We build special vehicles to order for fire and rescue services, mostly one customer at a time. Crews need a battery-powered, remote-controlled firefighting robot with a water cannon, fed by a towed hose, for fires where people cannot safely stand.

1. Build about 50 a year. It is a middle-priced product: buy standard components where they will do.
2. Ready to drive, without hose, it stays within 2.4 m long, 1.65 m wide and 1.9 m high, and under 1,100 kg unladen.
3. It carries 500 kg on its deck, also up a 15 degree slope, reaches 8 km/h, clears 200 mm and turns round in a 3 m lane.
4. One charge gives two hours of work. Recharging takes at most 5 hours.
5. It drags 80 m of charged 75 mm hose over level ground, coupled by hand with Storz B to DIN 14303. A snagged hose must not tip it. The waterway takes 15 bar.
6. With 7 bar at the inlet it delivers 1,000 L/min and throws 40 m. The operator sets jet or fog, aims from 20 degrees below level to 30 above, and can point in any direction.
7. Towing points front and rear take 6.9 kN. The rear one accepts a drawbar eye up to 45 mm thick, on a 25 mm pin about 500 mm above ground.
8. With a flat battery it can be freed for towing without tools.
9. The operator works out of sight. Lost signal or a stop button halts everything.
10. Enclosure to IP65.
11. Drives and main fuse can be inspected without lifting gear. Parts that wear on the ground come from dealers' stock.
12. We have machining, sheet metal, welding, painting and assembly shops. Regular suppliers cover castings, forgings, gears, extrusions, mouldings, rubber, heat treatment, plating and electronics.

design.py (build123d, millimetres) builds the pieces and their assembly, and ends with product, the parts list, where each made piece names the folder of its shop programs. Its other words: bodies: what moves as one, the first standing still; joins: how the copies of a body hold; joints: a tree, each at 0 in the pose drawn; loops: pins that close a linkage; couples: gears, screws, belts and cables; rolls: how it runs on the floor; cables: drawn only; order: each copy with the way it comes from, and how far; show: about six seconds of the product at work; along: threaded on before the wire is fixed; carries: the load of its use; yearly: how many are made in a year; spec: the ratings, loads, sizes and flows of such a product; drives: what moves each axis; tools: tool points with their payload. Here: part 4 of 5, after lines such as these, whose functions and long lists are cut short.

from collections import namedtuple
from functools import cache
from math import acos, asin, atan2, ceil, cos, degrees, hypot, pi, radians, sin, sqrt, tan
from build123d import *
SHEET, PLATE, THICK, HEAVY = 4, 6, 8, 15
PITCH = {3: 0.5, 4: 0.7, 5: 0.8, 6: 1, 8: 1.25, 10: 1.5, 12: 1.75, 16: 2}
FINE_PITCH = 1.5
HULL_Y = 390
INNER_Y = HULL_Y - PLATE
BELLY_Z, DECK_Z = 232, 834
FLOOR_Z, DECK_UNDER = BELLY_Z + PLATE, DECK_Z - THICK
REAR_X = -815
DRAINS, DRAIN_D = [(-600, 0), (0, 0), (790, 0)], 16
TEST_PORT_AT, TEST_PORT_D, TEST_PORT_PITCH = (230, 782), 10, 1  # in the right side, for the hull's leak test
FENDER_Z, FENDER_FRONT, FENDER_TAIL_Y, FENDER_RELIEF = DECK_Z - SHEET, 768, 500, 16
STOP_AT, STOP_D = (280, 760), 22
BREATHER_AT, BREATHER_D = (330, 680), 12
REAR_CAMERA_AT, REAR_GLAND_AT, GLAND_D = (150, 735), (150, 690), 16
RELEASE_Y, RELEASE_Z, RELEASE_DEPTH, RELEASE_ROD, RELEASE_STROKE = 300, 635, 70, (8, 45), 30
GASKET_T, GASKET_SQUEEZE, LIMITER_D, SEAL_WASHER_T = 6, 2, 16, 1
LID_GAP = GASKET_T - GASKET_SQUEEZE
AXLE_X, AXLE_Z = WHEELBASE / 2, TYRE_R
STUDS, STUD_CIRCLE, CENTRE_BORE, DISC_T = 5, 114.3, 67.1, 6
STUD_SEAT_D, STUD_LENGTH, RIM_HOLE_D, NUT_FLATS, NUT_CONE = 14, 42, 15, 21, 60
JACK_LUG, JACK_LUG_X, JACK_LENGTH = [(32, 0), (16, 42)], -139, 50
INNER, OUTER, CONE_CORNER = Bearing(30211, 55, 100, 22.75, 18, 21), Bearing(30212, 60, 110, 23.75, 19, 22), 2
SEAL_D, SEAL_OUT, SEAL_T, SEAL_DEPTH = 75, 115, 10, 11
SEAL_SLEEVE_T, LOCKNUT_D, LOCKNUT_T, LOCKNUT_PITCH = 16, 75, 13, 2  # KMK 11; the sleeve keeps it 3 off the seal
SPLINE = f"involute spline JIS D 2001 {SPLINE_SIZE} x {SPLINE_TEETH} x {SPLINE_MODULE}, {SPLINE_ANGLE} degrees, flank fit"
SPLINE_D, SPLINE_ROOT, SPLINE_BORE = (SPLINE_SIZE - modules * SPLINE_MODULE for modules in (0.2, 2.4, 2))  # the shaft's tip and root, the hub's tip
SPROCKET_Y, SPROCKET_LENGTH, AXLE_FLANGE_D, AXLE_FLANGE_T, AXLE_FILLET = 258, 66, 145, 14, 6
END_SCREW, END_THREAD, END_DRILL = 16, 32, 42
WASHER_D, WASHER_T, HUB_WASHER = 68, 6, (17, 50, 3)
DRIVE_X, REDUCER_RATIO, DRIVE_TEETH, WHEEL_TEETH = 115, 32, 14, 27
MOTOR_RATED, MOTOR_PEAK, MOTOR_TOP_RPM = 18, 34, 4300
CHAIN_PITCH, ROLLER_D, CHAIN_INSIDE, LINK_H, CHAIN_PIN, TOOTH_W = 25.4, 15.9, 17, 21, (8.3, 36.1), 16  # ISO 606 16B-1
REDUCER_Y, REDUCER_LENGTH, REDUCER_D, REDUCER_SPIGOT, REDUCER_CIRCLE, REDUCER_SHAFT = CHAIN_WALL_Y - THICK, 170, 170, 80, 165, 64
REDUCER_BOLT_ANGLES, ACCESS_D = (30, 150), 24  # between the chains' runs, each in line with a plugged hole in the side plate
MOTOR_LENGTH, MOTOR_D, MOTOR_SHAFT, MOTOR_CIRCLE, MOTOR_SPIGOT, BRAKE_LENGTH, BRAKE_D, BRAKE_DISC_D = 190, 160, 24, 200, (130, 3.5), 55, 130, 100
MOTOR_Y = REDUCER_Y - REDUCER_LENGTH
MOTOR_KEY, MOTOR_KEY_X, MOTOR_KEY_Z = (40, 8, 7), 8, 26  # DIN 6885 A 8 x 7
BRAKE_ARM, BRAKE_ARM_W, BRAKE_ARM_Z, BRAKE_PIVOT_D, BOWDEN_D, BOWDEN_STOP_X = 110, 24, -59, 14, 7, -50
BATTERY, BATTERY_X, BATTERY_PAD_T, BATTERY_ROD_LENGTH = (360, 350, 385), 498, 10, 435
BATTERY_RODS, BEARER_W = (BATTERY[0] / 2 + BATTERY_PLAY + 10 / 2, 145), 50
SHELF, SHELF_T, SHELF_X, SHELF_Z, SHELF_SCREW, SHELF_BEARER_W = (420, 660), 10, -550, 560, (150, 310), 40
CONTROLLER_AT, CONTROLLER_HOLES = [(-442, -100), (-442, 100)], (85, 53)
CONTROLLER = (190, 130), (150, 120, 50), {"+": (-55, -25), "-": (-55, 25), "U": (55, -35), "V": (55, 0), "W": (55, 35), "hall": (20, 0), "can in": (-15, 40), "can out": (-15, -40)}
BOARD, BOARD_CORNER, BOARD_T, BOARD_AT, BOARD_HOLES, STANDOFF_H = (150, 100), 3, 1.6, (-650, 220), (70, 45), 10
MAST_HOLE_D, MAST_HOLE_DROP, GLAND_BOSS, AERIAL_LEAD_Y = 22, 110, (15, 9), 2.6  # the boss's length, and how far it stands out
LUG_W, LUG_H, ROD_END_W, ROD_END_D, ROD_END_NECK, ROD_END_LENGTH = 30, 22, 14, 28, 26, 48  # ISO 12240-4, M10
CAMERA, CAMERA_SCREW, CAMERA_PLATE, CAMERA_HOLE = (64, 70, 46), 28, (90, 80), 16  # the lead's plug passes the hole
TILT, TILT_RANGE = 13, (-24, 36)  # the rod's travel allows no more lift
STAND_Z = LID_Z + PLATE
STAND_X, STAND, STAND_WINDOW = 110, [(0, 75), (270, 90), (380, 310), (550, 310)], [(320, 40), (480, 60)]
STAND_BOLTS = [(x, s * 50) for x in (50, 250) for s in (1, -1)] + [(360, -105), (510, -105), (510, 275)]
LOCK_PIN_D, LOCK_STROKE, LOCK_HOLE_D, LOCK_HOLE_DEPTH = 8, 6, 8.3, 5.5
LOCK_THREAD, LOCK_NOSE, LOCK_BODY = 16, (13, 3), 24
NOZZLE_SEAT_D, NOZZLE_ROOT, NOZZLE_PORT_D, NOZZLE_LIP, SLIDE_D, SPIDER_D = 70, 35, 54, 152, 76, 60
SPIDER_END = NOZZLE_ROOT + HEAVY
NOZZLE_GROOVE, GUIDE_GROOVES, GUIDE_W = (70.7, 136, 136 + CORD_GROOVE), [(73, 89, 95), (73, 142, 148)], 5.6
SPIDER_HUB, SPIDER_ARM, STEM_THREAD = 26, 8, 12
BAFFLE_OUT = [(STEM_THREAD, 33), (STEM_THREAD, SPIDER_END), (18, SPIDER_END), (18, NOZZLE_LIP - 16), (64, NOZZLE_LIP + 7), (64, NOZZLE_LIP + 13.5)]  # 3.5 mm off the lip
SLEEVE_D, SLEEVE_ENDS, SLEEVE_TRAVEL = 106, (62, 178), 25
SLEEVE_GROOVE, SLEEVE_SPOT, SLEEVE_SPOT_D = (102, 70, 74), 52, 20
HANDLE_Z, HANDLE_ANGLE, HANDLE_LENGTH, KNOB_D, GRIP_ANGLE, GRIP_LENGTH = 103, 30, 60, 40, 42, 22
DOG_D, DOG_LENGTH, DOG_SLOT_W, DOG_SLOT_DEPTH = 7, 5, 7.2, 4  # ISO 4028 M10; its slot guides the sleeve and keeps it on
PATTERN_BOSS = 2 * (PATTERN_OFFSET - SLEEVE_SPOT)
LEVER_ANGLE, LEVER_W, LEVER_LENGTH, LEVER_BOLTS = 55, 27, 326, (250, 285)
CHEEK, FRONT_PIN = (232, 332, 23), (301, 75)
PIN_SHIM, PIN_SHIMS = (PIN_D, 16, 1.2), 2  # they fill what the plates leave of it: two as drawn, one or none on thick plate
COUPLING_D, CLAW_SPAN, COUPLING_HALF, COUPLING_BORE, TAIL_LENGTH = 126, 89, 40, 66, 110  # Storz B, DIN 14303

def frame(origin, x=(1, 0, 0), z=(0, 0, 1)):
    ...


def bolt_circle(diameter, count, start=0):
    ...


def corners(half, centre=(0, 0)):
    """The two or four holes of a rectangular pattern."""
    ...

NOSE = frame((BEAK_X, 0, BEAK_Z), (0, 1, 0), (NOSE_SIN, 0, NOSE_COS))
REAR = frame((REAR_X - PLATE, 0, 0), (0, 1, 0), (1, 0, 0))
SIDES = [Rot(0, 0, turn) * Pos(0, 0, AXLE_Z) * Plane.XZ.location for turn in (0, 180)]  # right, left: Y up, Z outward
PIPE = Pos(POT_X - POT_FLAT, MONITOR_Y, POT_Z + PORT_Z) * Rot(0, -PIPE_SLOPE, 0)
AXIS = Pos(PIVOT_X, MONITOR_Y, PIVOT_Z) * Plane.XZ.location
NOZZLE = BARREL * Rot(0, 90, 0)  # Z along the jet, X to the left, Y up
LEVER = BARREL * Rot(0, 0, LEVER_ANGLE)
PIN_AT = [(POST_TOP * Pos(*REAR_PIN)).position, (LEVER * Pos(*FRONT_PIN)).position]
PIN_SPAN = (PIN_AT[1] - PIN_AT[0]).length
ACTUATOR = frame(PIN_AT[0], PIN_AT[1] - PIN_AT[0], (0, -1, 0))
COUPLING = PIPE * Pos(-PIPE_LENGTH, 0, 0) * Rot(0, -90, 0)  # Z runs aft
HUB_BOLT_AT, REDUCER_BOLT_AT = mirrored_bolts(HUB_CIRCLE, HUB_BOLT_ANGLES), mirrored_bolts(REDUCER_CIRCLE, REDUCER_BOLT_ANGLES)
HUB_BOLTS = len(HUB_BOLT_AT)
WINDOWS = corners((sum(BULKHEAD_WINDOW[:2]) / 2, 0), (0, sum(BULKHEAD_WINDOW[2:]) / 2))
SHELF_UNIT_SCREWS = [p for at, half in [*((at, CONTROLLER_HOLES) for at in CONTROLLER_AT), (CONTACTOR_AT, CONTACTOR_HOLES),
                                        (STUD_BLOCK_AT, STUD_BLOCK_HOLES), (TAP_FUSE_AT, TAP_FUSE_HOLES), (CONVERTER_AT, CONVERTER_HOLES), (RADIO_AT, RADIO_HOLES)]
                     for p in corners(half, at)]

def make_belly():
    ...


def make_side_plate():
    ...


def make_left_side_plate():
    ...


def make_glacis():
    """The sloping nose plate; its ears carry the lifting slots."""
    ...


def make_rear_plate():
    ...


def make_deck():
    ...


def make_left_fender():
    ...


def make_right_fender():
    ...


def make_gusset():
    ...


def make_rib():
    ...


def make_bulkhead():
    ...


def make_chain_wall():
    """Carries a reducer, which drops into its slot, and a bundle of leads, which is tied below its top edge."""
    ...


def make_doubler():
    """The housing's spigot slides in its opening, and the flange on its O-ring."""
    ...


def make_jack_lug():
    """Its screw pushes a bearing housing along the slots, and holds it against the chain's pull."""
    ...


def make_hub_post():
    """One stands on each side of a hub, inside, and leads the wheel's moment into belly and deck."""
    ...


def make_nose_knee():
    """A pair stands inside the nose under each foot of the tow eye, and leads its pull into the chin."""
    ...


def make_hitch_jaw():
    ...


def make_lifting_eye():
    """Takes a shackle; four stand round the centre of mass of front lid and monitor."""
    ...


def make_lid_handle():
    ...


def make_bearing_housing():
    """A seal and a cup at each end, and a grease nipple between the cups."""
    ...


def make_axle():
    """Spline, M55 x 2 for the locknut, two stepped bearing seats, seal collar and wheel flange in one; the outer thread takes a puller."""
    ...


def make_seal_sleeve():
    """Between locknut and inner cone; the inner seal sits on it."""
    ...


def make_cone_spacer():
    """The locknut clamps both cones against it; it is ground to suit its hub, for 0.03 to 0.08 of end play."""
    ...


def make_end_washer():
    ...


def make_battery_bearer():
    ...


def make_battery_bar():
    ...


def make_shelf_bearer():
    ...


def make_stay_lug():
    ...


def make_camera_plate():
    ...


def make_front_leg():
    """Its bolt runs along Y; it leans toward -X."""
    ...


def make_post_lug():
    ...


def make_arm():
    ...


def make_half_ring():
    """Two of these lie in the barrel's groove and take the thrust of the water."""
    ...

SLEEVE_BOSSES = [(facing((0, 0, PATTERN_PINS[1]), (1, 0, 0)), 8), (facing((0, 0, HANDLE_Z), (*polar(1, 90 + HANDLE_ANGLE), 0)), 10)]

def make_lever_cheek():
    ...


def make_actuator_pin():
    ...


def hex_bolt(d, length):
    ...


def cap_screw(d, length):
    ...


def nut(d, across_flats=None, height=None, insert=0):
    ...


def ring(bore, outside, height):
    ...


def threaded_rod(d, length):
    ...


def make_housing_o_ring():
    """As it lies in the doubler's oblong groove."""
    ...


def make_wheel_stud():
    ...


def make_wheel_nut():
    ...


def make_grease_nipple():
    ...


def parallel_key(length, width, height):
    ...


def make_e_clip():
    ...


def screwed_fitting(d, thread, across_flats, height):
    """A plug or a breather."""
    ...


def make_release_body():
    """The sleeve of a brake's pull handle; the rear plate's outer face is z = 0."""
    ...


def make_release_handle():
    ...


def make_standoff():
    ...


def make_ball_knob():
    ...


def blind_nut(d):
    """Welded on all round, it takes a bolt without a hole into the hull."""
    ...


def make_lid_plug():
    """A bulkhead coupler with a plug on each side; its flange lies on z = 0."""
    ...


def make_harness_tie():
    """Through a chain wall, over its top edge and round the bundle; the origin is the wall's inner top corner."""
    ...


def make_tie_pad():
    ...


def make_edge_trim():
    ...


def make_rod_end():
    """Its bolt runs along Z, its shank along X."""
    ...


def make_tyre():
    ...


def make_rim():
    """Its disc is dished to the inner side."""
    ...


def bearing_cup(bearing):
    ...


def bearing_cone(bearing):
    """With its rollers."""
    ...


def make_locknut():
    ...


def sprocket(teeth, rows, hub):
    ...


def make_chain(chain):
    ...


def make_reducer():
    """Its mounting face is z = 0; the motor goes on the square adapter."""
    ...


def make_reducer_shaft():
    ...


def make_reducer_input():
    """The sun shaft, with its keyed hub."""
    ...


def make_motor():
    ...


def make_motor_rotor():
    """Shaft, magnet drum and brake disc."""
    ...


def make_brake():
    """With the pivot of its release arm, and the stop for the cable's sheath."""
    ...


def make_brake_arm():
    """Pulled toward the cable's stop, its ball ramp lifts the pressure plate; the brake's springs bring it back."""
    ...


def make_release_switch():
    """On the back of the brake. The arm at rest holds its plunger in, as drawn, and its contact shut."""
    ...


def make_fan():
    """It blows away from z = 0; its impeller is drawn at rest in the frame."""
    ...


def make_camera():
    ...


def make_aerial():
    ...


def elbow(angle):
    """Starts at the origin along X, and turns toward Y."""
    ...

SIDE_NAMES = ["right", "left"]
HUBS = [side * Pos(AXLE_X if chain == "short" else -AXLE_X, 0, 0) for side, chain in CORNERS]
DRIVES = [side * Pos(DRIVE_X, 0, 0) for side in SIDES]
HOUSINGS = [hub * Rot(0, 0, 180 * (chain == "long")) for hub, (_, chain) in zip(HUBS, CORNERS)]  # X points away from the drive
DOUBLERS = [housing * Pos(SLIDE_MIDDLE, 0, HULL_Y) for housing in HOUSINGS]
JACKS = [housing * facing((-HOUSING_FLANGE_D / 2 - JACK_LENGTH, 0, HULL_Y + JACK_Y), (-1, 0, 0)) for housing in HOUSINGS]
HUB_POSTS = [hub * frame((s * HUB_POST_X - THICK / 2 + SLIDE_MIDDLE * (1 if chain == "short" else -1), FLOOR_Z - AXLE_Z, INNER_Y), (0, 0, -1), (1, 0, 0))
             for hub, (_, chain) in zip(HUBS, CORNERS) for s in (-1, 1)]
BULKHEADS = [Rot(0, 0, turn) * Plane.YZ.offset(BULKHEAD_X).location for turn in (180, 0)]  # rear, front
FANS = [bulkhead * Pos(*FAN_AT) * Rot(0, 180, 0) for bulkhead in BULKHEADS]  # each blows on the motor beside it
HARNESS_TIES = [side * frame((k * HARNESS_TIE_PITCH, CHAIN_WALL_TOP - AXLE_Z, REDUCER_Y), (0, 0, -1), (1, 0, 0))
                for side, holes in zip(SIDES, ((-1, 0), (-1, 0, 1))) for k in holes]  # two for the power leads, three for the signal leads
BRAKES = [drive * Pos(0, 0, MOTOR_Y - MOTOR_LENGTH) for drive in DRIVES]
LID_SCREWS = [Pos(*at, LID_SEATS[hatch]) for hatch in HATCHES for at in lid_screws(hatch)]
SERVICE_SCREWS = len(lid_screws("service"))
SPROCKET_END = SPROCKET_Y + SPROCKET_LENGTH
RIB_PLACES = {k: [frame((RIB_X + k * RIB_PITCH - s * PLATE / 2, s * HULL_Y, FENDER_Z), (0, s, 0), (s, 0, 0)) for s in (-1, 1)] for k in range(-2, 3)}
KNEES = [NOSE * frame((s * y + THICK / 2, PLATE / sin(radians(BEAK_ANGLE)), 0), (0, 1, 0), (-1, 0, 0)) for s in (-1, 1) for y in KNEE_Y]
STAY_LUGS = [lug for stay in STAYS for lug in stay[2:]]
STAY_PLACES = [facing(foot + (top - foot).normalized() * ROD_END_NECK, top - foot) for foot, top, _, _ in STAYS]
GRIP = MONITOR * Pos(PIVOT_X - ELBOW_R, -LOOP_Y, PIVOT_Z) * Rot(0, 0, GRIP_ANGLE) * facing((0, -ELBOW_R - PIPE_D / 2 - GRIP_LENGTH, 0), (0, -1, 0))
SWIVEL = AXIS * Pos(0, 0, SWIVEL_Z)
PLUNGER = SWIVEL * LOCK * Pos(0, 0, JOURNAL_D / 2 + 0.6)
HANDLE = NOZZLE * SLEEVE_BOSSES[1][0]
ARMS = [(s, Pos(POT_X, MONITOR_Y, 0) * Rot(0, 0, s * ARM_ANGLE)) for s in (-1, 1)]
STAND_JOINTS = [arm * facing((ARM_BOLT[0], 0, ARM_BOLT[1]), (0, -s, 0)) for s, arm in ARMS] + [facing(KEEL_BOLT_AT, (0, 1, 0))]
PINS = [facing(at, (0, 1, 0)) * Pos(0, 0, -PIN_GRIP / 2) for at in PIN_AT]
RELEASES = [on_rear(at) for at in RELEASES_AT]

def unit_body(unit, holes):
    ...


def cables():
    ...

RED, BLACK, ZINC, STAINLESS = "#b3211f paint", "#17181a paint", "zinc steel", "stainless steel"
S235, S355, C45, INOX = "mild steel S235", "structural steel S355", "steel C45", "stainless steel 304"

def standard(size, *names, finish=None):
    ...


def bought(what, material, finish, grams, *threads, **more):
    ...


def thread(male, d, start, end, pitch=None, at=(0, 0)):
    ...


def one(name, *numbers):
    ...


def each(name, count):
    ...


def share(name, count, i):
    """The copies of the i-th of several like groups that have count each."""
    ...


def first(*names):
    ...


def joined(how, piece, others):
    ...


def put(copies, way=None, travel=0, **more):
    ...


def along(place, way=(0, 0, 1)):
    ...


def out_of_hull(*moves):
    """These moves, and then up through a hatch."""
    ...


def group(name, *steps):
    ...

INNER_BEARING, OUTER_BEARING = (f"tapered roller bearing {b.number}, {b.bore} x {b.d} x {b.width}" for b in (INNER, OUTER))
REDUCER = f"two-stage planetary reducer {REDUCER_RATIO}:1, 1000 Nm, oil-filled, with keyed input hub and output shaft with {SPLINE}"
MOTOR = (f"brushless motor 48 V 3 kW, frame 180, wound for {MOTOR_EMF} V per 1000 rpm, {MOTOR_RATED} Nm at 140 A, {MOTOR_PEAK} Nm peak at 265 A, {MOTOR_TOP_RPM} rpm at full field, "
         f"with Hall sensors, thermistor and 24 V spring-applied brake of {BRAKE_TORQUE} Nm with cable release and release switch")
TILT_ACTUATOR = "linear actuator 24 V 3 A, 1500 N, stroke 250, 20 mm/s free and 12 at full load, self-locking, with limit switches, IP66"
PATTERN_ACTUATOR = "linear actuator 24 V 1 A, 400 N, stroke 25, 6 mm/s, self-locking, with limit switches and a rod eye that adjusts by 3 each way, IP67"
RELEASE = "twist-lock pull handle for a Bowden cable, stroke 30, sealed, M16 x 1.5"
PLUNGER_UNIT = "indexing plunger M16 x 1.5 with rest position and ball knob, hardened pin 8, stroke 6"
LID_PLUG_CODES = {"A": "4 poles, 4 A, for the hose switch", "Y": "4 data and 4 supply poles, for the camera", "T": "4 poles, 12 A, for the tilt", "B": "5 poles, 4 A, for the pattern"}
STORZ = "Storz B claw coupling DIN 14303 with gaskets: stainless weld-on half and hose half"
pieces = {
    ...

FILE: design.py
    "Bearing cone": bought(OUTER_BEARING, "bearing steel 100Cr6", "steel", 600),
    "Inner cup": bought(INNER_BEARING, "bearing steel 100Cr6", "steel", 240),
    "Inner cone": bought(INNER_BEARING, "bearing steel 100Cr6", "steel", 470),
    "Hub seal": bought("cassette shaft seal 75 x 115 x 10", "rubber NBR", "black rubber", 110),
    "Locknut": bought("lock nut KMK 11, M55 x 2, with a locking insert and three set screws", "steel", ZINC, 200, thread(False, INNER.bore, 0, LOCKNUT_T, LOCKNUT_PITCH)),
    "Housing O-ring": bought("O-ring 154 x 3", "rubber NBR", "black rubber", 4),
    "Grease nipple": bought("grease nipple DIN 71412 A, M6", "steel", ZINC, 3, thread(True, 6, 0, -5.5)),
    "Wheel stud": bought("press-in wheel stud M12 x 1.5 x 42, class 10.9, knurled", "steel", ZINC, 50, thread(True, 12, -AXLE_FLANGE_T, -STUD_LENGTH, FINE_PITCH)),
    "Wheel nut": bought("wheel nut M12 x 1.5 with 60 degree cone, class 10", "steel", "blackened steel", 28, thread(False, 12, -4, 12, FINE_PITCH)),
    "Hub washer": bought("large washer DIN 9021 for M16, 17 x 50 x 3", "steel", "blackened steel", 41),
    "Motor key": bought("parallel key DIN 6885 A 8 x 7 x 40", C45, "steel", 17),
    "Wheel sprocket": bought(f"sprocket 16B-1, {WHEEL_TEETH} hardened teeth, bore {SPLINE_BORE:g} broached to {SPLINE}", C45, "blackened steel", 5900),
    "Drive sprocket": bought(f"double-simplex sprocket 16B-1, {DRIVE_TEETH} hardened teeth, bore {SPLINE_BORE:g} broached to {SPLINE}", C45, "blackened steel", 2700),
    "Short chain": bought("roller chain ISO 606 16B-1, 46 links", "steel", "dark grey steel", 3150),
    "Long chain": bought("roller chain ISO 606 16B-1, 64 links", "steel", "dark grey steel", 4400),
    "Reducer": bought(REDUCER, "cast iron", "#3b5f8f paint", 20000, *[thread(False, 12, 0, -20, at=at) for at in REDUCER_BOLT_AT],
                      *[thread(False, 10, -REDUCER_LENGTH, 20 - REDUCER_LENGTH, at=at) for at in bolt_circle(MOTOR_CIRCLE, 4, 45)]),
    "Reducer shaft": bought(REDUCER, "steel", "steel", 6200, thread(False, END_SCREW, SPROCKET_END - 1 - REDUCER_Y, SPROCKET_END - 1 - REDUCER_Y - END_THREAD - 4)),
    "Reducer input": bought(REDUCER, "steel", "steel", 1200),
    "Motor": bought(MOTOR, "aluminium", BLACK, 14000),
    "Motor rotor": bought(MOTOR, "steel", "steel", 6500),
    "Brake": bought(MOTOR, "steel", ZINC, 2900),
    "Brake arm": bought(MOTOR, "steel", ZINC, 140),
    "Release switch": bought(MOTOR, "PBT-GF30", "black plastic", 10),
    "Release body": bought(RELEASE, INOX, STAINLESS, 90, thread(True, GLAND_D, 0, -8, FINE_PITCH)),
    "Release handle": bought(RELEASE, INOX, "#e0a91c plastic", 60),
    "Fan": bought("axial fan 120 x 25, 24 V 12 W, 220 m3/h", "PBT-GF30", "black plastic", 210),
    "Battery": bought("LiFePO4 battery 51.2 V 200 Ah, 300 A peak, with BMS protection, thermistors, CAN with a 120 ohm terminator and a charge port fused at 63 A, "
                      f"in a case of {BATTERY[0]} x {BATTERY[1]} x {BATTERY[2]} at most", "steel", "dark grey paint", 85000),
    "Motor controller": bought("brushless motor controller 48 V, 80 V at most, 150 A rated, 300 A peak in the phases, battery current limited to 140 A, "
                               "CAN with a switchable 120 ohm terminator, enable input", "aluminium", "aluminium", 2200),
    "Main fuse": bought("ANL fuse 300 A 80 V in holder", "PBT-GF30", "black plastic", 220),
    "Tap fuse": bought("bolt-down fuse 20 A 80 V in holder", "PBT-GF30", "black plastic", 60),
    "Contactor": bought("sealed contactor 300 A 80 V, coil 24 V 8 W, with precharge resistor", "PBT-GF30", "black plastic", 650),
    "Stud block": bought("four-stud busbar block 400 A", "PBT-GF30", "black plastic", 260),
    "Converter": bought("fused DC-DC converter 48 V to 24 V 15 A", "aluminium", "aluminium", 750),
    "Radio": bought("radio control and video link 24 V 25 W, with three powered camera ports", "aluminium", "dark grey paint", 480),
    "Isolator": bought("battery isolator switch 300 A 60 V, IP67", "PA6-GF30", "red plastic", 330),
    "Charge socket": bought("two-pole charge socket 60 A with cap, IP67", "PA6-GF30", "black plastic", 210),
    "Stop button": bought("emergency stop button 22 mm, 24 V 10 A, IP67", "PA6-GF30", "red plastic", 60, thread(True, STOP_D, 0, -18, 1)),
    "Stop button nut": bought("panel nut M22 x 1", "brass", "nickel", 8, thread(False, STOP_D, 0, 5, 1)),
    "Bilge switch": bought("bilge water switch 24 V", "PP", "white plastic", 50),
    "Hose switch": bought("inductive proximity switch 40 x 26 x 12, two-wire 24 V, normally closed, 4 mm on any metal, IP68", "PBT-GF30", "black plastic", 30),
    "Camera": bought("network camera 12 V 4 W, IP67", "aluminium", RED, 260, *[thread(False, 6, 0, 14, at=at) for at in corners((0, CAMERA_SCREW))]),
    "Aerial": bought("omnidirectional aerial with M16 base", "ASA", "grey plastic", 90, thread(True, GLAND_D, 0, -12, FINE_PITCH)),
    "Gland boss": bought("weld-on socket M16 x 1.5", S235, RED, 22, thread(False, GLAND_D, 0, GLAND_BOSS[0], FINE_PITCH)),
    "Mast gland": bought("cable gland M16 x 1.5, IP68, with a slit two-hole insert for 4 mm leads", "brass", "nickel", 25, thread(True, GLAND_D, 0, -8, FINE_PITCH)),
    "Standoff": bought("hexagon standoff M3 x 10, male and female", "brass", "brass", 2, thread(True, 3, 0, -6), thread(False, 3, STANDOFF_H, STANDOFF_H - 7)),
    "Drain plug": bought("drain plug DIN 7604 M16 x 1.5 with seal", INOX, STAINLESS, 40, thread(True, DRAIN_D, 0, -9, FINE_PITCH)),
    "Access plug": bought("screw plug DIN 7604 M24 x 1.5 with seal", "steel", ZINC, 85, thread(True, ACCESS_D, 0, -9, FINE_PITCH)),
    "Test plug": bought("screw plug DIN 7604 M10 x 1 with seal", INOX, STAINLESS, 14, thread(True, TEST_PORT_D, 0, -8, TEST_PORT_PITCH)),
    "Breather": bought("membrane breather M12 x 1.5", INOX, STAINLESS, 25, thread(True, BREATHER_D, 0, -10, FINE_PITCH)),
    **{name: bought(f"blind weld nut M{d}", S235, RED, grams, thread(False, d, 0, 1.75 * d)) for name, d, grams in [("Mast nut", 8, 23), ("Brow nut", 10, 45), ("Stand nut", 12, 77)]},
    "Gasket limiter": bought("spacer ring 8.4 x 16 x 4", INOX, STAINLESS, 5),
    "Sealing washer": bought("bonded sealing washer M8, 8.7 x 14 x 1, with an EPDM lip", INOX, STAINLESS, 1),
    "Edge trim": bought("edge protector for 4 mm plate, U-section with a steel core", "rubber EPDM", "black rubber", 70),
    "Cable bush": bought("slit sealing cable bush for a 16 mm hole and a 6 mm cable", "rubber EPDM", "black rubber", 1),
    "Cable tie": bought("cable tie 5 x 200, weatherproof", "PA6", "black plastic", 1, flexible=True),
    "Harness tie": bought("cable tie 5 x 200, heat-stabilised", "PA6", "black plastic", 1, flexible=True),
    "Tie pad": bought("self-adhesive rubber pad 40 x 20 x 5", "rubber EPDM", "black rubber", 5),
    **{f"Lid plug {code}": bought(f"bulkhead coupler IEC 61076-2, {code}-coded, {poles}, with two plugs, IP67, M16 x 1.5", "brass", "nickel", 55, thread(True, GLAND_D, 0, -8, FINE_PITCH))
       for code, poles in LID_PLUG_CODES.items()},
    "Aerial nut": bought("panel nut M16 x 1.5", "brass", "nickel", 5, thread(False, GLAND_D, 0, 5, FINE_PITCH)),
    "Hitch pin": bought("ball-lock drop pin 25 x 120 with ring", INOX, STAINLESS, 620),
    "Rod end": bought("rod end ISO 12240-4, male M10", "steel", ZINC, 70, {"male": True, "d": 10, "pitch": PITCH[10], "from": [19, 0, 0], "to": [ROD_END_LENGTH, 0, 0]}),
    "Elbow": bought("butt-weld elbow 90 deg EN 10253-4, 76.1 x 3, R 63", INOX, RED, 540),
    "Half elbow": bought("butt-weld elbow 45 deg EN 10253-4, 76.1 x 3, R 63", INOX, RED, 270),
    "Grip stud": bought("weld stud M10 x 22", INOX, STAINLESS, 14, thread(True, 10, 0, -20)),
    "Ball knob": bought("ball knob DIN 319, 40, M10", "bakelite", "black plastic", 45, thread(False, 10, 0, 16)),
    "Index plunger": bought(PLUNGER_UNIT, INOX, "#5a1414 paint", 30, thread(True, LOCK_THREAD, LOCK_NOSE[1], LOCK_BODY, FINE_PITCH)),
    "Index pin": bought(PLUNGER_UNIT, INOX, "#5a1414 paint", 35),
    "Handle stud": bought("set screw with dog point ISO 4028 M10 x 60", INOX, "blackened steel", 30, thread(True, 10, 0, DOG_LENGTH - HANDLE_LENGTH)),
    "Wing screw": bought("wing screw DIN 316 M8 x 30", INOX, STAINLESS, 28, thread(True, 8, 0, -PATTERN_BOSS - 10)),
    "Pin shim": bought("shim ring DIN 988 10 x 16 x 1.2", INOX, STAINLESS, 1),
    "Guide ring": bought("scarf-cut guide band 1.5 x 5.6 for a bore of 76", "PTFE", "white plastic", 4, flexible=True),
    "Tilt actuator": bought(TILT_ACTUATOR, "aluminium", BLACK, 1300),
    "Actuator tube": bought(TILT_ACTUATOR, "aluminium", "aluminium", 520),
    "Actuator cap": bought(TILT_ACTUATOR, "PA6", "black plastic", 10),
    "Actuator rod": bought(TILT_ACTUATOR, INOX, STAINLESS, 450),
    "Pattern actuator": bought(PATTERN_ACTUATOR, "aluminium", RED, 420),
    "Pattern rod": bought(PATTERN_ACTUATOR, INOX, STAINLESS, 90),
    "Inlet coupling": bought(STORZ, INOX, "aluminium", 1100),
    "Hose coupling": bought(STORZ, "aluminium", "aluminium", 750),
    "Hose": bought("fire hose B 75, 16 bar, EPDM-lined", "rubber EPDM", "#c4705f rubber", 1200),
    "Hose binding": bought("crimp sleeve for hose B 75", "aluminium", "#e0a91c paint", 220),
    "Hose ring": bought("one-ear band clamp 80 x 8", INOX, STAINLESS, 30),

    **standard("ISO4017 M8x20", "Lid bolt", "Shelf bolt", "Bilge bolt"),
    **standard("ISO4017 M8x25", "Mast bolt"),
    **standard("ISO4017 M8x40", "Lever bolt"),
    **standard("ISO4017 M10x25", "Brow bolt"),
    **standard("ISO4017 M10x35", "Stay bolt", "Keel bolt"),
    **standard("ISO4017 M10x50", "Leg bolt"),
    **standard("ISO4762 M12x25", "Reducer bolt"),
    **standard("ISO4017 M12x30", "Housing bolt", "Stand bolt"),
    **standard(f"ISO4017 M12x{JACK_LENGTH}", "Jack screw"),
    **standard("ISO4017 M16x35", "Sprocket bolt"),
    **standard("ISO4762 M3x6", "Board screw"),
    **standard("ISO4762 M4x20", "Switch screw", finish=STAINLESS),
    **standard("ISO4762 M4x30", "Fan screw"),
    **standard("ISO4762 M6x12", "Panel screw", "Cover screw", "Fuse screw"),
    **standard("ISO4762 M6x16", "Unit screw", "Camera screw"),
    **standard("ISO4762 M6x45", "Swivel screw", finish=STAINLESS),
    **standard("ISO4762 M8x40", "Pattern screw", finish=STAINLESS),
    **standard("ISO4762 M10x30", "Motor screw"),
    **standard("ISO4762 M16x25", "Hub screw", finish=ZINC),
    **standard("ISO4032 M10", "Tray nut", "Handle nut"),
    **standard("ISO4035 M10", "Jam nut"),
    **standard("ISO4035 M12", "Jack nut"),
    **standard("ISO7040 M8", "Bilge nut", "Lever nut"),
    **standard("ISO7040 M10", "Battery nut", "Stay nut", "Leg nut"),
    **standard("ISO7089 M12", "Housing washer"),
    **standard(f"ROD M10x{BATTERY_ROD_LENGTH}", "Battery rod"),
    **standard("DIN6799 8", "Pin clip"),
    **standard("GLAND M16", "Gland"),
    **standard("ORING 80x3", "Mast O-ring"),
    **standard("ORING 69x3", "Swivel O-ring"),
    **standard("ORING 70x3", "Nozzle O-ring"),
}
for name in ("Mast O-ring", "Swivel O-ring", "Nozzle O-ring"):
    pieces[name]["material"] = "rubber EPDM"
pieces["Battery bearer"]["threads"] = [thread(False, 10, 0, HEAVY, at=at) for at in corners((BATTERY_RODS[0], 0))]
pieces["Sleeve"]["threads"] = [{"male": False, "d": d, "pitch": PITCH[d], "from": tuple((boss * Pos(0, 0, SLEEVE_SPOT)).position), "to": tuple((boss * Pos(0, 0, SLIDE_D / 2)).position)}
                               for boss, d in SLEEVE_BOSSES]
pieces["Spider"]["threads"] = [thread(False, STEM_THREAD, 0, HEAVY)]
pieces["Baffle"]["threads"] = [thread(True, STEM_THREAD, BAFFLE_OUT[0][1], SPIDER_END)]

WHEEL_NAMES = ["right front wheel", "right rear wheel", "left rear wheel", "left front wheel"]
SIDE_PLATES = first("Side plate", "Left side plate")
FRONT_WHEELS, REAR_WHEELS = (1, 4), (2, 3)  # right, left
CHAIN_COPIES = ["Short chain-1", "Long chain-1", "Short chain-2", "Long chain-2"]

bodies = {
    "hull": first("Belly"),
    **{name: [f"{piece}-{i}" for piece in ("Axle", "Bearing cone", "Cone spacer", "Inner cone", "Seal sleeve", "Locknut", "Wheel sprocket", "End washer", "Sprocket bolt",
                                          "Hub washer", "Hub screw", "Rim", "Tyre")] + share("Wheel stud", STUDS, i) + share("Wheel nut", STUDS, i)
       for i, name in enumerate(WHEEL_NAMES, 1)},
    **{f"{side} drive": [f"Reducer shaft-{i}", f"Drive sprocket-{i}", f"End washer-{4 + i}", f"Sprocket bolt-{4 + i}"] for i, side in enumerate(SIDE_NAMES, 1)},
    **{f"{side} rotor": [f"Motor rotor-{i}", f"Motor key-{i}", f"Reducer input-{i}"] for i, side in enumerate(SIDE_NAMES, 1)},
    **{f"{side} brake arm": one("Brake arm", i) for i, side in enumerate(SIDE_NAMES, 1)},
    **{f"{side} release": one("Release handle", i) for i, side in enumerate(SIDE_NAMES, 1)},
    "barrel": first("Barrel", "Swivel O-ring", "Nozzle", "Spider", "Baffle", "Nozzle O-ring", "Lever", "Pattern actuator", "Spacer", "Pattern screw")
    + each("Guide ring", 2) + each("Lever cheek", 2) + each("Lever bolt", 2) + each("Lever nut", 2) + ["Actuator pin-2", "Pin clip-2"] + share("Pin shim", PIN_SHIMS, 2),
    # With the wing screw out, the sleeve is free of the actuator and is set by its handle.
    "sleeve": first("Sleeve", "Handle stud", "Handle nut", "Pattern rod", "Wing screw") + ["Ball knob-2"],
    "actuator": first("Tilt actuator", "Actuator tube", "Actuator cap"),
    "actuator rod": first("Actuator rod"),
    "index pin": first("Index pin"),
}

joins = [
    # MAG fillet welds
    *joined("weld", "Belly-1", SIDE_PLATES + each("Bulkhead", 2) + each("Chain wall", 2) + each("Battery bearer", 2) + each("Nose knee", 4) + first("Rear plate", "Glacis")),
    *[join for i in (1, 2) for join in joined("weld", SIDE_PLATES[i - 1], each("Bulkhead", 2) + each("Shelf bearer", 2) + share("Doubler", 2, i) + share("Jack lug", 2, i) + one("Rib", i)
                                              + one("Gusset", *range(i, 9, 2)) + share("Hub post", 4, i) + first("Rear plate", "Glacis", "Deck"))],
    *[join for post in each("Hub post", 8) for join in joined("weld", post, first("Belly", "Deck"))],
    *[join for i in (1, 2) for join in joined("weld", f"Bulkhead-{i}", each("Chain wall", 2) + first("Deck"))],
    *[join for i, side in enumerate(("Right", "Left"), 1) for join in joined("weld", f"{side} fender-1", first("Deck") + one("Rib", i) + one("Gusset", *range(i, 9, 2)))],
    *joined("weld", "Rear plate-1", each("Hitch jaw", 2) + ["Deck-1", "Camera plate-2", "Hose bracket-1"]),
    *joined("weld", "Glacis-1", first("Deck", "Tow eye", "Marker rod") + each("Nose knee", 4) + each("Brow nut", 3) + each("Mast nut", 4)),
    ["Hose saddle-1", "Hose bracket-1", "weld"],
    *joined("weld", "Front lid-1", each("Stand nut", len(STAND_BOLTS)) + each("Lifting eye", 4)),
    *joined("weld", "Service lid-1", one("Lid handle", 1, 2)),
    *joined("weld", "Rear lid-1", one("Lid handle", 3, 4)),
    *joined("weld", "Brow-1", one("Stay lug", 1, 3)),
    *joined("weld", "Mast-1", first("Mast socket", "Mast head", "Gland boss") + one("Stay lug", 2, 4)),
    ["Mast socket-1", "Mast foot-1", "weld"],
    *joined("weld", "Stand base-1", each("Front leg", 2) + first("Rear leg", "Camera post")),
    ["Camera plate-1", "Camera post-1", "weld"],
    # TIG welds
    *joined("weld", "Pot-1", each("Arm", 2) + first("Feed pipe", "Elbow")),
    *joined("weld", "Feed pipe-1", first("Pipe band", "Inlet coupling", "Keel", "Switch lug")),
    *joined("weld", "Pipe band-1", first("Keel", "Actuator post")),
    *joined("weld", "Post cap-1", first("Actuator post") + each("Post lug", 2)),
    *joined("weld", "Half elbow-1", one("Elbow", 1, 2)),
    *joined("weld", "Nipple-1", one("Elbow", 2, 3)),
    *joined("weld", "Elbow-3", first("Swivel housing", "Grip stud")),
    *joined("weld", "Nozzle-1", first("Spider", "Barrel")),
    ["Lever-1", "Barrel-1", "weld"],  # with 309L filler

    *[join for i in range(1, 5) for join in joined("press", f"Bearing housing-{i}", [f"Bearing cup-{i}", f"Inner cup-{i}"] + share("Hub seal", 2, i))],
    *[join for i in range(1, 5) for join in joined("press", f"Axle-{i}", [f"Bearing cone-{i}", f"Inner cone-{i}"] + share("Wheel stud", STUDS, i))],
    ["Battery pad-1", "Battery tray-1", "glue"],
    ["Swivel bush-1", "Swivel housing-1", "press"],
    ["Hose-1", "Hose coupling-1", "crimp"],
    *joined("crimp", "Hose-1", first("Hose binding", "Hose ring")),
    *[[f"Cable bush-{i}", seat, "press"] for i, seat in enumerate(["Mast head-1", *each("Camera plate", 2)], 1)],
    ["Cable tie-1", "Arm-2", "tie"],
    *[join for wall, ties in zip(each("Chain wall", 2), ((1, 2), (3, 4, 5))) for join in joined("glue", wall, one("Tie pad", *ties)) + joined("tie", wall, one("Harness tie", *ties))],
    ["Hitch pin-1", "Hitch jaw-2", "rests"],  # its locking balls also catch under the lower jaw

    # Medium threadlocker, which a spanner undoes, is on every screw without a lock nut; these are the ones that carry load or seal
    *[join for i in range(1, 5) for join in joined("glue", f"Axle-{i}", one("Sprocket bolt", i) + one("Hub screw", i))
      + joined("glue", f"Doubler-{i}", share("Housing bolt", HUB_BOLTS, i))],
    *[join for i in (1, 2) for join in joined("glue", f"Reducer-{i}", share("Reducer bolt", 4, i) + share("Motor screw", 4, i))
      + joined("glue", f"Reducer shaft-{i}", one("Sprocket bolt", 4 + i))],
    *[[f"{part} bolt-{i}", f"{part} nut-{i}", "glue"] for part, count in [("Brow", 3), ("Mast", 4), ("Stand", len(STAND_BOLTS))] for i in range(1, count + 1)],
    *[[f"Swivel screw-{i}", f"Half ring-{(i + 1) // 2}", "glue"] for i in range(1, 5)],
    *joined("glue", "Rear plate-1", each("Panel screw", 4)),
    ["Baffle-1", "Spider-1", "glue"], ["Pattern screw-1", "Barrel-1", "glue"], ["Index plunger-1", "Swivel housing-1", "glue"],
]


def hinge(name, place, **more):
    return {"name": name, "type": "hinge", "on": "hull", "moves": name, "at": tuple(place.position), "axis": (0, 1, 0), **more}

def pin_span(tilt):
    return ((AXIS * Rot(0, 0, tilt + LEVER_ANGLE) * Pos(*FRONT_PIN)).position - PIN_AT[0]).length


joints = [
    *[hinge(name, place * Pos(0, 0, HULL_Y)) for name, place in zip(WHEEL_NAMES, HUBS)],
    *[hinge(f"{side} drive", place * Pos(0, 0, REDUCER_Y)) for side, place in zip(SIDE_NAMES, DRIVES)],
    *[hinge(f"{side} rotor", place * Pos(0, 0, MOTOR_Y)) for side, place in zip(SIDE_NAMES, DRIVES)],
    # For towing, each handle is pulled out and given a quarter turn, which locks it and keeps its brake off; the arm then leaves its release switch.
    *[{"name": f"{side} release", "type": "slide", "on": "hull", "moves": f"{side} release", "at": tuple(place.position), "axis": tuple(along(place)), "range": [0, RELEASE_STROKE],
       "holds_by": [f"Release handle-{i}", f"Release body-{i}"]} for i, (side, place) in enumerate(zip(SIDE_NAMES, RELEASES), 1)],
    *[hinge(f"{side} brake arm", place * Pos(0, 0, BRAKE_ARM_Z), axis=tuple(along(place)), range=[0, degrees(RELEASE_STROKE / BRAKE_ARM)]) for side, place in zip(SIDE_NAMES, BRAKES)],
    hinge("tilt", SWIVEL, moves="barrel", axis=(0, -1, 0), range=[angle - TILT for angle in TILT_RANGE]),
    {"name": "pattern", "type": "slide", "on": "barrel", "moves": "sleeve", "at": tuple(NOZZLE.position), "axis": tuple(along(NOZZLE)), "range": [0, SLEEVE_TRAVEL]},
    # The index pin holds the barrel level while the actuator is unpinned.
    {"name": "index", "type": "slide", "on": "hull", "moves": "index pin", "at": tuple(PLUNGER.position), "axis": tuple(along(PLUNGER)), "range": [-LOCK_STROKE, 0],
     "after": {"tilt": -TILT}, "holds_by": first("Index pin", "Index plunger")},
    hinge("actuator", ACTUATOR, axis=(0, -1, 0), range=[-20, 15]),
    {"name": "stroke", "type": "slide", "on": "actuator", "moves": "actuator rod", "at": tuple(PIN_AT[1]), "axis": tuple(along(ACTUATOR, (1, 0, 0))),
     "range": [round(pin_span(angle) - PIN_SPAN + spare) for angle, spare in zip(TILT_RANGE[::-1], (-2, 2))]},
]

couples = [
    couple for i, (side, front, rear) in enumerate(zip(SIDE_NAMES, FRONT_WHEELS, REAR_WHEELS), 1) for couple in [
        {"follows": f"{side} drive", "drive": f"{side} front wheel", "between": [f"Drive sprocket-{i}", f"Wheel sprocket-{front}"], "belt": CHAIN_COPIES[front - 1]},
        {"follows": f"{side} rear wheel", "drive": f"{side} drive", "between": [f"Wheel sprocket-{rear}", f"Drive sprocket-{i}"], "belt": CHAIN_COPIES[rear - 1]},
        {"follows": f"{side} rotor", "drive": f"{side} drive", "ratio": REDUCER_RATIO, "between": [f"Reducer input-{i}", f"Reducer shaft-{i}"], "unit": True},
        {"follows": f"{side} brake arm", "drive": f"{side} release", "ratio": degrees(1 / BRAKE_ARM), "cable": True},
    ]
]

UP, DOWN, FORE, AFT, TO_LEFT, TO_RIGHT = (0, 0, 1), (0, 0, -1), (1, 0, 0), (-1, 0, 0), (0, 1, 0), (0, -1, 0)
OUT = [Vector(TO_RIGHT), Vector(TO_LEFT)]
OFF_NOSE, JET, UP_PIPE = along(NOSE), along(NOZZLE), along(PIPE)


def hub_steps(i):
    """Build a hub cartridge, bolt it in, and slide the sprocket onto its spline from inside.
    The axle is pressed through the outer cone, whose own ring stands on a tube; the inner cone is pressed on by its ring, up to the spacer."""
    out, to_drive = OUT[(i - 1) // 2], along(JACKS[i - 1])
    return [
        group(f"hub {i}", put(one("Bearing housing", i)), put(one("Grease nipple", i), -to_drive, 20), put(one("Inner cup", i), -out, 60),
              put(one("Bearing cup", i), out, 60), put(one("Bearing cone", i), out, 60), put(one("Hub seal", 2 * i), out, 30),
              group(f"axle {i}", put(one("Axle", i)), put(share("Wheel stud", STUDS, i), -out, 60)), put([f"@axle {i}"], out, 240),
              put(one("Cone spacer", i), -out, 200), put(one("Inner cone", i), -out, 130), put(one("Seal sleeve", i), -out, 110),
              put(one("Hub seal", 2 * i - 1), -out, 110), put(one("Locknut", i), -out, 100)),
        put(one("Housing O-ring", i), out, 20), put([f"@hub {i}"], out, 200),
        put(share("Housing washer", HUB_BOLTS, i), out, 130), put(share("Housing bolt", HUB_BOLTS, i), out, 150),
        group(f"jack {i}", put(one("Jack screw", i)), put(one("Jack nut", i), -to_drive, 40)), put([f"@jack {i}"], to_drive, 40),
        *[put(one(piece, i), path=out_of_hull(-out * 80, (60 if i in FRONT_WHEELS else SHELF_X + AXLE_X, 0, 0))) for piece in ("Wheel sprocket", "End washer", "Sprocket bolt")],
    ]


def drive_steps(i):
    """Build a drive on the bench, drop it into its slot, bolt it through the side plate's holes, and close its chains with their joining links."""
    out, ahead = OUT[i - 1], along(DRIVES[i - 1], (1, 0, 0))
    return [
        group(f"drive {i}", put([f"{piece}-{i}" for piece in ("Motor", "Motor rotor", "Brake", "Brake arm", "Release switch")]), put(one("Motor key", i), ahead, 100),
              put([f"{piece}-{i}" for piece in ("Reducer", "Reducer shaft", "Reducer input")], out, 80), put(share("Motor screw", 4, i), -out, 280),
              put(one("Drive sprocket", i), out, 90), put(one("End washer", 4 + i), out, 20), put(one("Sprocket bolt", 4 + i), out, 50)),
        put([f"@drive {i}"], UP, 750), put(share("Reducer bolt", 4, i), out, 200), put(share("Access plug", 4, i), out, 30),
        *[put([chain], in_place="threaded") for chain in CHAIN_COPIES[2 * i - 2:2 * i]],
    ]


def wheel_steps(i):
    out = OUT[(i - 1) // 2]
    return [put(one("Hub washer", i), out, 220), put(one("Hub screw", i), out, 250), put([f"Rim-{i}", f"Tyre-{i}"], out, 320), put(share("Wheel nut", STUDS, i), out, 240)]


def stay_steps(i, name):
    way = along(STAY_PLACES[i - 1])
    steps = [group(name, put(first(name)), *[step for k, out in ((2 * i - 1, -way), (2 * i, way)) for step in [
                 group(f"rod end {k}", put(one("Rod end", k)), put(one("Jam nut", k), -out, 40)), put([f"@rod end {k}"], out, 50)]]),
             put([f"@{name}"], along(STAY_LUGS[2 * i - 2]) + along(STAY_LUGS[2 * i - 1]) + OFF_NOSE * 0.4, 60)]
    for k in (2 * i - 1, 2 * i):
        steps += [put(one("Stay bolt", k), along(STAY_LUGS[k - 1]), 45), put(one("Stay nut", k), -along(STAY_LUGS[k - 1]), 25)]
    return steps


order = [
    # the hull
    put(first("Belly")), put(each("Chain wall", 2), UP, 400), put(one("Bulkhead", 1), UP, 650), put(one("Bulkhead", 2), UP, 650), put(each("Battery bearer", 2), UP, 650),
    put(first("Side plate"), TO_RIGHT, 50), put(first("Left side plate"), TO_LEFT, 50), put(each("Shelf bearer", 2), UP, 320), put(each("Hub post", 8), UP, 650),
    put(each("Nose knee", 4), UP, 500), put(first("Rear plate"), AFT, 50), put(first("Deck"), UP, 60),
    group("glacis", put(first("Glacis")), put(each("Brow nut", 3) + each("Mast nut", 4), -OFF_NOSE, 40)), put(["@glacis"], OFF_NOSE, 300),
    *[step for i, side in enumerate(("Right", "Left"), 1) for step in [
        put(share("Doubler", 2, i) + share("Jack lug", 2, i), OUT[i - 1], 200), put(first(f"{side} fender"), UP, 60), put(one("Gusset", *range(i, 9, 2)) + one("Rib", i), OUT[i - 1], 400)]],
    put(first("Tow eye", "Marker rod"), OFF_NOSE, 200), put(each("Hitch jaw", 2) + one("Camera plate", 2) + first("Hose bracket"), AFT, 50),
    put(first("Hose saddle"), UP, 80), put(each("Drain plug", 3), DOWN, 30), put(first("Test plug"), TO_RIGHT, 20),
    # running gear
    *[step for i in range(1, 5) for step in hub_steps(i)],
    put(first("Bilge switch"), path=out_of_hull((80, 0, 0))), put(first("Bilge bolt"), path=out_of_hull((90, 0, 0))), put(first("Bilge nut"), path=out_of_hull((-150, 0, 0))),
    *[put(copies, path=out_of_hull(along(fan) * 120)) for i, fan in enumerate(FANS, 1) for copies in (one("Fan", i), share("Fan screw", 4, i))],
    *drive_steps(1), *drive_steps(2),
    # brow and mast
    group("brow", put(first("Brow")), put(one("Stay lug", 1, 3), OFF_NOSE, 50)), put(["@brow"], OFF_NOSE, 400),
    put(each("Brow bolt", 3), OFF_NOSE, 50),
    group("mast", put(first("Mast foot")), put(first("Mast socket"), FORE, 100), put(first("Mast"), FORE, 150), put(first("Mast head"), UP, 30),
          put(first("Gland boss"), AFT, 30), *[put(one("Stay lug", k), along(STAY_LUGS[k - 1], (0, 1, 0)), 120) for k in (2, 4)], put(first("Mast O-ring"), in_place="opened")),
    put(["@mast"], FORE, 400), put(each("Mast bolt", 4), OFF_NOSE, 30),
    *stay_steps(2, "Short stay"), *stay_steps(1, "Long stay"),
    # battery and electrics
    put(first("Battery tray"), UP, 650), put(each("Battery rod", 4), UP, 680), put(each("Tray nut", 4), UP, 650), put(first("Battery pad"), UP, 650),
    put(first("Battery"), UP, 650), put(each("Battery bar", 2), UP, 350), put(each("Battery nut", 4), UP, 350),
    put(first("Main fuse"), path=out_of_hull((-80, 0, 0))), put(each("Fuse screw", 2), path=out_of_hull((-80, 0, 0))), put(each("Edge trim", 4), in_place="opened"),
    group("shelf", put(first("Shelf")), put(each("Motor controller", 2) + first("Contactor", "Stud block", "Tap fuse", "Converter", "Radio"), UP, 120),
          put(each("Unit screw", len(SHELF_UNIT_SCREWS)), UP, 120), put(each("Standoff", 4), UP, 120), put(first("Control board"), UP, 120),
          put(each("Board screw", 4), UP, 120), put(first("Board cover"), UP, 120), put(each("Cover screw", 4), UP, 120)),
    put(["@shelf"], UP, 450), put(each("Shelf bolt", 4), UP, 450),
    put(first("Isolator", "Charge socket", "Stop button", "Breather", "Gland"), AFT, 200), put(each("Panel screw", 4), AFT, 150), put(first("Stop button nut"), path=out_of_hull((90, 0, 0))),
    *[put([f"Release body-{i}", f"Release handle-{i}"], AFT, 100) for i in (1, 2)],
    *[put(one("Tie pad", i), path=out_of_hull(along(place, (30, 0, 0)))) for i, place in enumerate(HARNESS_TIES, 1)], put(each("Harness tie", len(HARNESS_TIES)), in_place="tied"),
    # lids
    put(first("Front gasket", "Rear gasket"), UP, 30), put(each("Gasket limiter", len(LID_SCREWS))[:-SERVICE_SCREWS], UP, 30),
    group("rear lid", put(first("Rear lid")), put(one("Lid handle", 3, 4), UP, 30)), put(["@rear lid"], UP, 200),
    group("front lid", put(first("Front lid")), put(each("Stand nut", len(STAND_BOLTS)), DOWN, 30), put(each("Lifting eye", 4), UP, 30),
          put([f"Lid plug {code}-1" for code in LID_PLUG_CODES], UP, 60)),
    put(["@front lid"], UP, 80), put(first("Service gasket"), UP, 30), put(each("Gasket limiter", len(LID_SCREWS))[-SERVICE_SCREWS:], UP, 30),
    group("service lid", put(first("Service lid")), put(one("Lid handle", 1, 2), UP, 30)), put(["@service lid"], UP, 80),
    put(each("Sealing washer", len(LID_SCREWS)), UP, 30), put(each("Lid bolt", len(LID_SCREWS)), UP, 30),
    *[step for i in range(1, 5) for step in wheel_steps(i)],
    # the monitor
    group("stand", put(first("Stand base")), put(each("Front leg", 2) + first("Rear leg", "Camera post"), UP, 350), put(one("Camera plate", 1), UP, 30)),
    put(["@stand"], UP, 200), put(each("Stand bolt", len(STAND_BOLTS)), UP, 100),
    group("waterway", put(first("Pot")), put(first("Feed pipe"), AFT, 50), put(first("Pipe band"), -along(PIPE, (1, 0, 0)), 200), put(first("Keel"), -UP_PIPE, 50),
          put(first("Actuator post"), UP_PIPE, 80), put(first("Post cap"), UP_PIPE, 30), put(each("Post lug", 2), UP_PIPE, 30),
          *[put(one("Arm", i), along(place, (1, 0, 0)), 50) for i, (_, place) in enumerate(ARMS, 1)], put(first("Switch lug"), TO_LEFT, 50),
          put(first("Inlet coupling", "Hose coupling"), along(COUPLING), 50),  # the hose half goes on at the fire, by a third of a turn
          group("loop", put(one("Elbow", 3)), put(first("Swivel housing"), TO_LEFT, 50), put(first("Grip stud"), along(GRIP), 50), put(first("Nipple"), AFT, 50),
                put(one("Elbow", 2), AFT, 50), put(first("Half elbow"), TO_LEFT, 80), put(one("Elbow", 1), UP, 200)),
          put(["@loop"], UP, 200), put(first("Swivel bush"), TO_LEFT, 40)),
    put(["@waterway"], path=[(0, 0, 50), (-60, 0, 0), (0, 0, 200)]),
    *[step for i, (place, copy) in enumerate(zip(STAND_JOINTS, each("Leg bolt", 2) + first("Keel bolt")), 1) for step in [put([copy], -along(place), 60), put(one("Leg nut", i), along(place), 20)]],
    group("barrel", put(first("Nozzle")), put(first("Spider"), -JET, 30), put(first("Barrel"), -JET, 80), put(first("Lever"), along(LEVER, (1, 0, 0)), 50),
          put(first("Baffle"), JET, 150), put(first("Swivel O-ring", "Nozzle O-ring") + each("Guide ring", 2), in_place="opened"),
          put(one("Half ring", 1), UP, 100), put(one("Half ring", 2), DOWN, 100), put(first("Sleeve"), JET, 130),
          put(first("Handle stud"), along(HANDLE), 40), put(first("Handle nut"), along(HANDLE), 80), put(one("Ball knob", 2), along(HANDLE), 30),
          put(one("Lever cheek", 1), TO_RIGHT, 30), put(one("Lever cheek", 2), TO_LEFT, 30), put(each("Lever bolt", 2), TO_RIGHT, 50), put(each("Lever nut", 2), TO_LEFT, 30)),
    put(["@barrel"], path=[(0, 45, 0), (0, 0, 300)]),
    put(each("Swivel screw", 4), TO_RIGHT, 150),
    put(first("Index plunger", "Index pin"), along(PLUNGER), 40), put(one("Ball knob", 1), along(GRIP), 30),
    put(first("Spacer"), TO_LEFT, 40), put(first("Pattern actuator", "Pattern rod"), TO_LEFT, 60), put(first("Pattern screw", "Wing screw"), TO_LEFT, 55),
    put(first("Tilt actuator", "Actuator tube", "Actuator cap", "Actuator rod"), along(ACTUATOR, (0, 1, 0)), 150),
    put(each("Actuator pin", 2), TO_RIGHT, 50), *[put(one("Pin shim", k, PIN_SHIMS + k), TO_LEFT, 15) for k in range(1, PIN_SHIMS + 1)],
    *[put(one("Pin clip", i), -along(place, (1, 0, 0)), 18) for i, place in enumerate(PINS, 1)],
    put(each("Cable bush", 3), UP, 20), put(each("Camera", 3), UP, 120), put(each("Camera screw", 6), DOWN, 25), put(each("Aerial", 2), UP, 30), put(each("Aerial nut", 2), DOWN, 20), put(first("Mast gland"), AFT, 20),
    put(first("Cable tie"), in_place="tied"), put(first("Hose switch"), UP_PIPE, 80), put(each("Switch screw", 2), UP_PIPE, 40),
    # the hose
    put(first("Hose binding"), along(COUPLING), 130), group("hose", put(first("Hose")), put(first("Hose ring"), -along(COUPLING), 200)),
    put(["@hose"], path=[tuple(along(COUPLING) * 115), (0, 0, 300)]),
    put(first("Hitch pin"), UP, 130),
]

CHAIN_RATIO = WHEEL_TEETH / DRIVE_TEETH
GEARING = REDUCER_RATIO * CHAIN_RATIO * 0.85  # with its losses

product = {
    "name": "Skid-steered fire robot with water monitor",
    "yearly": 50,
    "pieces": pieces,
    "bodies": bodies,
    "joins": joins,
    "joints": joints,
    "loops": [{"between": ["actuator rod", "barrel"], "at": tuple(PIN_AT[1]), "axis": (0, 1, 0)}],
    "couples": couples,
    "rolls": {"along": FORE, "wheels": [[name, f"Tyre-{i}"] for i, name in enumerate(WHEEL_NAMES, 1)]},
    "drives": [
        # Each motor drives both wheels of its side, and its ratings are for the two; the robot steers by their difference
        *[{"joint": f"{side} front wheel", "by": [f"Motor-{i}", f"Motor rotor-{i}"], "rated": round(MOTOR_RATED * GEARING), "peak": round(MOTOR_PEAK * GEARING),
           "speed": round(MOTOR_TOP_RPM * 6 / REDUCER_RATIO / CHAIN_RATIO), "brake": True} for i, side in enumerate(SIDE_NAMES, 1)],
        # 1500 N on an arm of 159 at the lowest aim and of 251 as drawn; both actuators hold by their self-locking screws, not by brakes
        {"joint": "tilt", "by": first("Tilt actuator", "Actuator rod"), "rated": 235, "peak": 375, "speed": 4, "brake": True},
        {"joint": "pattern", "by": first("Pattern actuator", "Pattern rod"), "rated": 400, "peak": 400, "speed": 6, "brake": True},
    ],
    "tools": [{"on": "Sleeve-1", "at": tuple((NOZZLE * Pos(0, 0, SLEEVE_ENDS[1])).position), "payload_kg": 0},
              {"on": "Rear lid-1", "at": ((REAR_X + STAND_X) / 2, 0, STAND_Z), "payload_kg": 500}],  # the middle of the free deck
    "carries": [{"on": first("Front lid", "Rear lid", "Service lid"), "newtons": 4900}],
    # Rails:
    #   51.2 V, 300 A peak: battery, main fuse on the bulkhead behind it, isolator, contactor with precharge, both motor controllers, which draw 140 A each at most;
    #     back by the stud block; 50 mm2. Charged at 50 A from the rear socket. With the contactor open the motors put 47 V on the controllers at top speed, and their 80 V only at 16 km/h.
    #   24 V, 15 A: the converter, from the isolator's side of the contactor by a 50 mm2 link and the 20 A tap fuse, to the board's "supply" plug.
    #   Safe 24 V, 7 A: from that rail through the stop button ("stop" plug) and the watchdog relay. It alone feeds the controllers' enable inputs, the contactor coil,
    #     both brakes and both H-bridges: open, it cuts all four drives and sets the brakes. The three coils discharge into 33 V suppressors, so the brakes set in 0.05 s.
    #   3.3 V, 1 A: made on the board. 12 V for the cameras: made in the radio.
    # Loads and inputs:
    #   drive motors: three 35 mm2 phases from each controller; Hall sensors and thermistor by one cable to the same; CAN and enable for both controllers from the "drives" plug
    #   CAN runs from the battery by the board and the left controller to the right one; the terminators of the battery and the right controller are on, the left one's is off
    #   brakes, 24 V 1.2 A each: the board's "right brake" and "left brake" outputs; contactor coil: its "contactor" output
    #   release switches: the "right release" and "left release" plugs, in series with the watchdog relay's coil; while a towing handle is out nothing drives, and the operator is told
    #   tilt actuator, 3 A, and pattern actuator, 1 A: the board's two H-bridges, by the "tilt" and "pattern" plugs and the couplers in the front lid; a pattern move ends after 6 s
    #   fans, 24 V 0.5 A each: the "rear fan" and "front fan" plugs; they carry the motors' heat to the hull's walls
    #   hose switch: its coupler and the "hose" plug; a broken lead reads as a hose. A snagged hose lifts the nose at 5 kN, so with one on, both sides together pull 3.5 kN at most, at 1 m/s
    #   gyro and accelerometer, on the board: the drives stop at 20 degrees of pitch. Slopes are rated to 15 degrees, at 1 m/s from 10; ordinary starts and stops are ramped at 2 m/s2
    #   battery management: CAN, "battery" plug; bilge switch: "bilge" plug; radio: 24 V and serial line, "radio" plug; three cameras, by four data and two supply wires each, and two aerials: the radio
    "cables": cables(),
    "order": order,
    "show": [
        {"move": {"roll": 900}, "seconds": 1.6},
        {"move": {"tilt": TILT_RANGE[1] - TILT, "pattern": SLEEVE_TRAVEL}, "seconds": 1.2},
        {"move": {"tilt": TILT_RANGE[0] - TILT}, "seconds": 1.4},
        {"move": {"tilt": 0, "pattern": 0}, "seconds": 1},
        {"move": {"roll": 0}, "seconds": 1.4},
    ],
    "spec": {
        "grams": 900000,
        "volts": 51.2, "watts": 6000, "ip": 65, "run_hours": 2,  # watts is both motors at their rating; 20 km with the payload draws 2500 on average
        "mates": [["Axle-1", "PCD 114.3"]],
        "loads": [{"on": "Baffle-1", "newtons": 850, "way": tuple(-JET)}, {"on": "Hitch jaw-1", "newtons": 3450, "way": AFT}, {"on": "Hitch jaw-2", "newtons": 3450, "way": AFT},
                  {"on": "Tow eye-1", "newtons": 6900, "way": FORE}, {"on": "Inlet coupling-1", "newtons": 4500, "way": AFT}, {"in": "Feed pipe-1", "bar": 15}],
        "flows": [{"of": "water", "bar": 7, "in": tuple((COUPLING * Pos(0, 0, COUPLING_HALF + TAIL_LENGTH)).position), "out": tuple((NOZZLE * Pos(0, 35, NOZZLE_LIP + 9)).position)}],
    },
}

if __name__ == "__main__":
    jack_lug, bulkhead, chain_wall, doubler, gusset, rib = make_jack_lug(), make_bulkhead(), make_chain_wall(), make_doubler(), make_gusset(), make_rib()
    jaw, battery_bearer, shelf_bearer, battery_bar, camera_plate = make_hitch_jaw(), make_battery_bearer(), make_shelf_bearer(), make_battery_bar(), make_camera_plate()
    housing, axle, seal_sleeve, end_washer, hub_washer = make_bearing_housing(), make_axle(), make_seal_sleeve(), make_end_washer(), ring(*HUB_WASHER)
    inner_cup, inner_cone, outer_cup, outer_cone = bearing_cup(INNER), bearing_cone(INNER), bearing_cup(OUTER), bearing_cone(OUTER)
    cone_spacer, locknut, tyre, rim = make_cone_spacer(), make_locknut(), make_tyre(), make_rim()
    hub_seal, housing_ring, grease_nipple, stud, wheel_nut = ring(SEAL_D, SEAL_OUT, SEAL_T), make_housing_o_ring(), make_grease_nipple(), make_wheel_stud(), make_wheel_nut()
    wheel_sprocket, drive_sprocket = sprocket(WHEEL_TEETH, [0], 84), sprocket(DRIVE_TEETH, [0, SPROCKET_LENGTH - TOOTH_W], 76)
    short_chain, long_chain, fan, brake_arm, release_body, release_handle = make_chain("short"), make_chain("long"), make_fan(), make_brake_arm(), make_release_body(), make_release_handle()
    lid_handle, hub_post, edge_trim, lid_plug, access_plug = make_lid_handle(), make_hub_post(), make_edge_trim(), make_lid_plug(), screwed_fitting(ACCESS_D, 9, 30, 8)
    limiter, seal_washer, cable_bush = ring(8.4, LIMITER_D, LID_GAP), ring(8.7, 14, SEAL_WASHER_T), ring(6, CAMERA_HOLE + 1.2, SHEET + 0.6)
    reducer, reducer_shaft, reducer_input, motor, rotor, brake = make_reducer(), make_reducer_shaft(), make_reducer_input(), make_motor(), make_motor_rotor(), make_brake()
    knee, motor_key, lifting_eye, release_switch = make_nose_knee(), parallel_key(*MOTOR_KEY), make_lifting_eye(), make_release_switch()
    harness_tie, tie_pad = make_harness_tie(), make_tie_pad()
    controller, camera, aerial, standoff = unit_body(CONTROLLER, CONTROLLER_HOLES), make_camera(), make_aerial(), make_standoff()
    stay_lug, rod_end, leg, arm, post_lug, cheek = make_stay_lug(), make_rod_end(), make_front_leg(), make_arm(), make_post_lug(), make_lever_cheek()
    half_ring, pin, pin_shim, e_clip, knob, long_elbow = make_half_ring(), make_actuator_pin(), ring(*PIN_SHIM), make_e_clip(), make_ball_knob(), elbow(90)
    drain_plug, battery_rod, blind_nuts = screwed_fitting(DRAIN_D, 9, 22, 8), threaded_rod(10, BATTERY_ROD_LENGTH), {d: blind_nut(d) for d in (8, 10, 12)}
    bolt = {size: hex_bolt(*size) for size in [(8, 20), (8, 25), (8, 40), (10, 25), (10, 35), (10, 50), (12, 30), (12, JACK_LENGTH), (16, 35)]}
    screw = {size: cap_screw(*size) for size in [(3, 6), (4, 20), (4, 30), (6, 12), (6, 16), (6, 45), (8, 40), (10, 30), (12, 25), (16, 25)]}
    plain_nut, jam_nut, aerial_nut, lock_nuts = nut(10), nut(10, height=5), nut(GLAND_D, 19, 5), {d: nut(d, insert=0.3 * d) for d in (8, 10)}
    housing_washer, jack_nut, guide_ring = ring(13, 24, 2.5), nut(12, height=6), ring(GUIDE_GROOVES[0][0], SLIDE_D - 0.04, GUIDE_W)
    assembly = Compound(children=[
        Pos(0, 0, BELLY_Z) * make_belly(),  # Belly-1
        Pos(0, -INNER_Y, 0) * Plane.XZ.location * make_side_plate(),  # Side plate-1
        Pos(0, HULL_Y, 0) * Plane.XZ.location * make_left_side_plate(),  # Left side plate-1
        NOSE * make_glacis(),  # Glacis-1
        *[place * knee for place in KNEES],  # Nose knee
        REAR * make_rear_plate(),  # Rear plate-1
        Pos(0, 0, DECK_UNDER) * make_deck(),  # Deck-1
        Pos(0, -HULL_Y, FENDER_Z) * make_right_fender(),  # Right fender-1
        Pos(0, HULL_Y, FENDER_Z) * make_left_fender(),  # Left fender-1
        *[place * gusset for k in (-2, -1, 1, 2) for place in RIB_PLACES[k]],  # Gusset
        *[place * rib for place in RIB_PLACES[0]],  # Rib
        *[place * bulkhead for place in BULKHEADS],  # Bulkhead
        *[place * Pos(*at) * edge_trim for place in BULKHEADS for at in WINDOWS],  # Edge trim
        *[place * hub_post for place in HUB_POSTS],  # Hub post
        *[side * Pos(0, 0, REDUCER_Y) * chain_wall for side in SIDES],  # Chain wall
        *[place * harness_tie for place in HARNESS_TIES],  # Harness tie
        *[place * tie_pad for place in HARNESS_TIES],  # Tie pad
        *[place * doubler for place in DOUBLERS],  # Doubler
        *[place * frame((JACK_LUG_X, 0, HULL_Y), (0, 1, 0), (1, 0, 0)) * jack_lug for place in HOUSINGS],  # Jack lug
        *[Pos(BATTERY_X, s * BATTERY_RODS[1], FLOOR_Z) * battery_bearer for s in (-1, 1)],  # Battery bearer
        *[Pos(SHELF_X + s * SHELF_SCREW[0], 0, SHELF_Z - HEAVY) * shelf_bearer for s in (-1, 1)],  # Shelf bearer
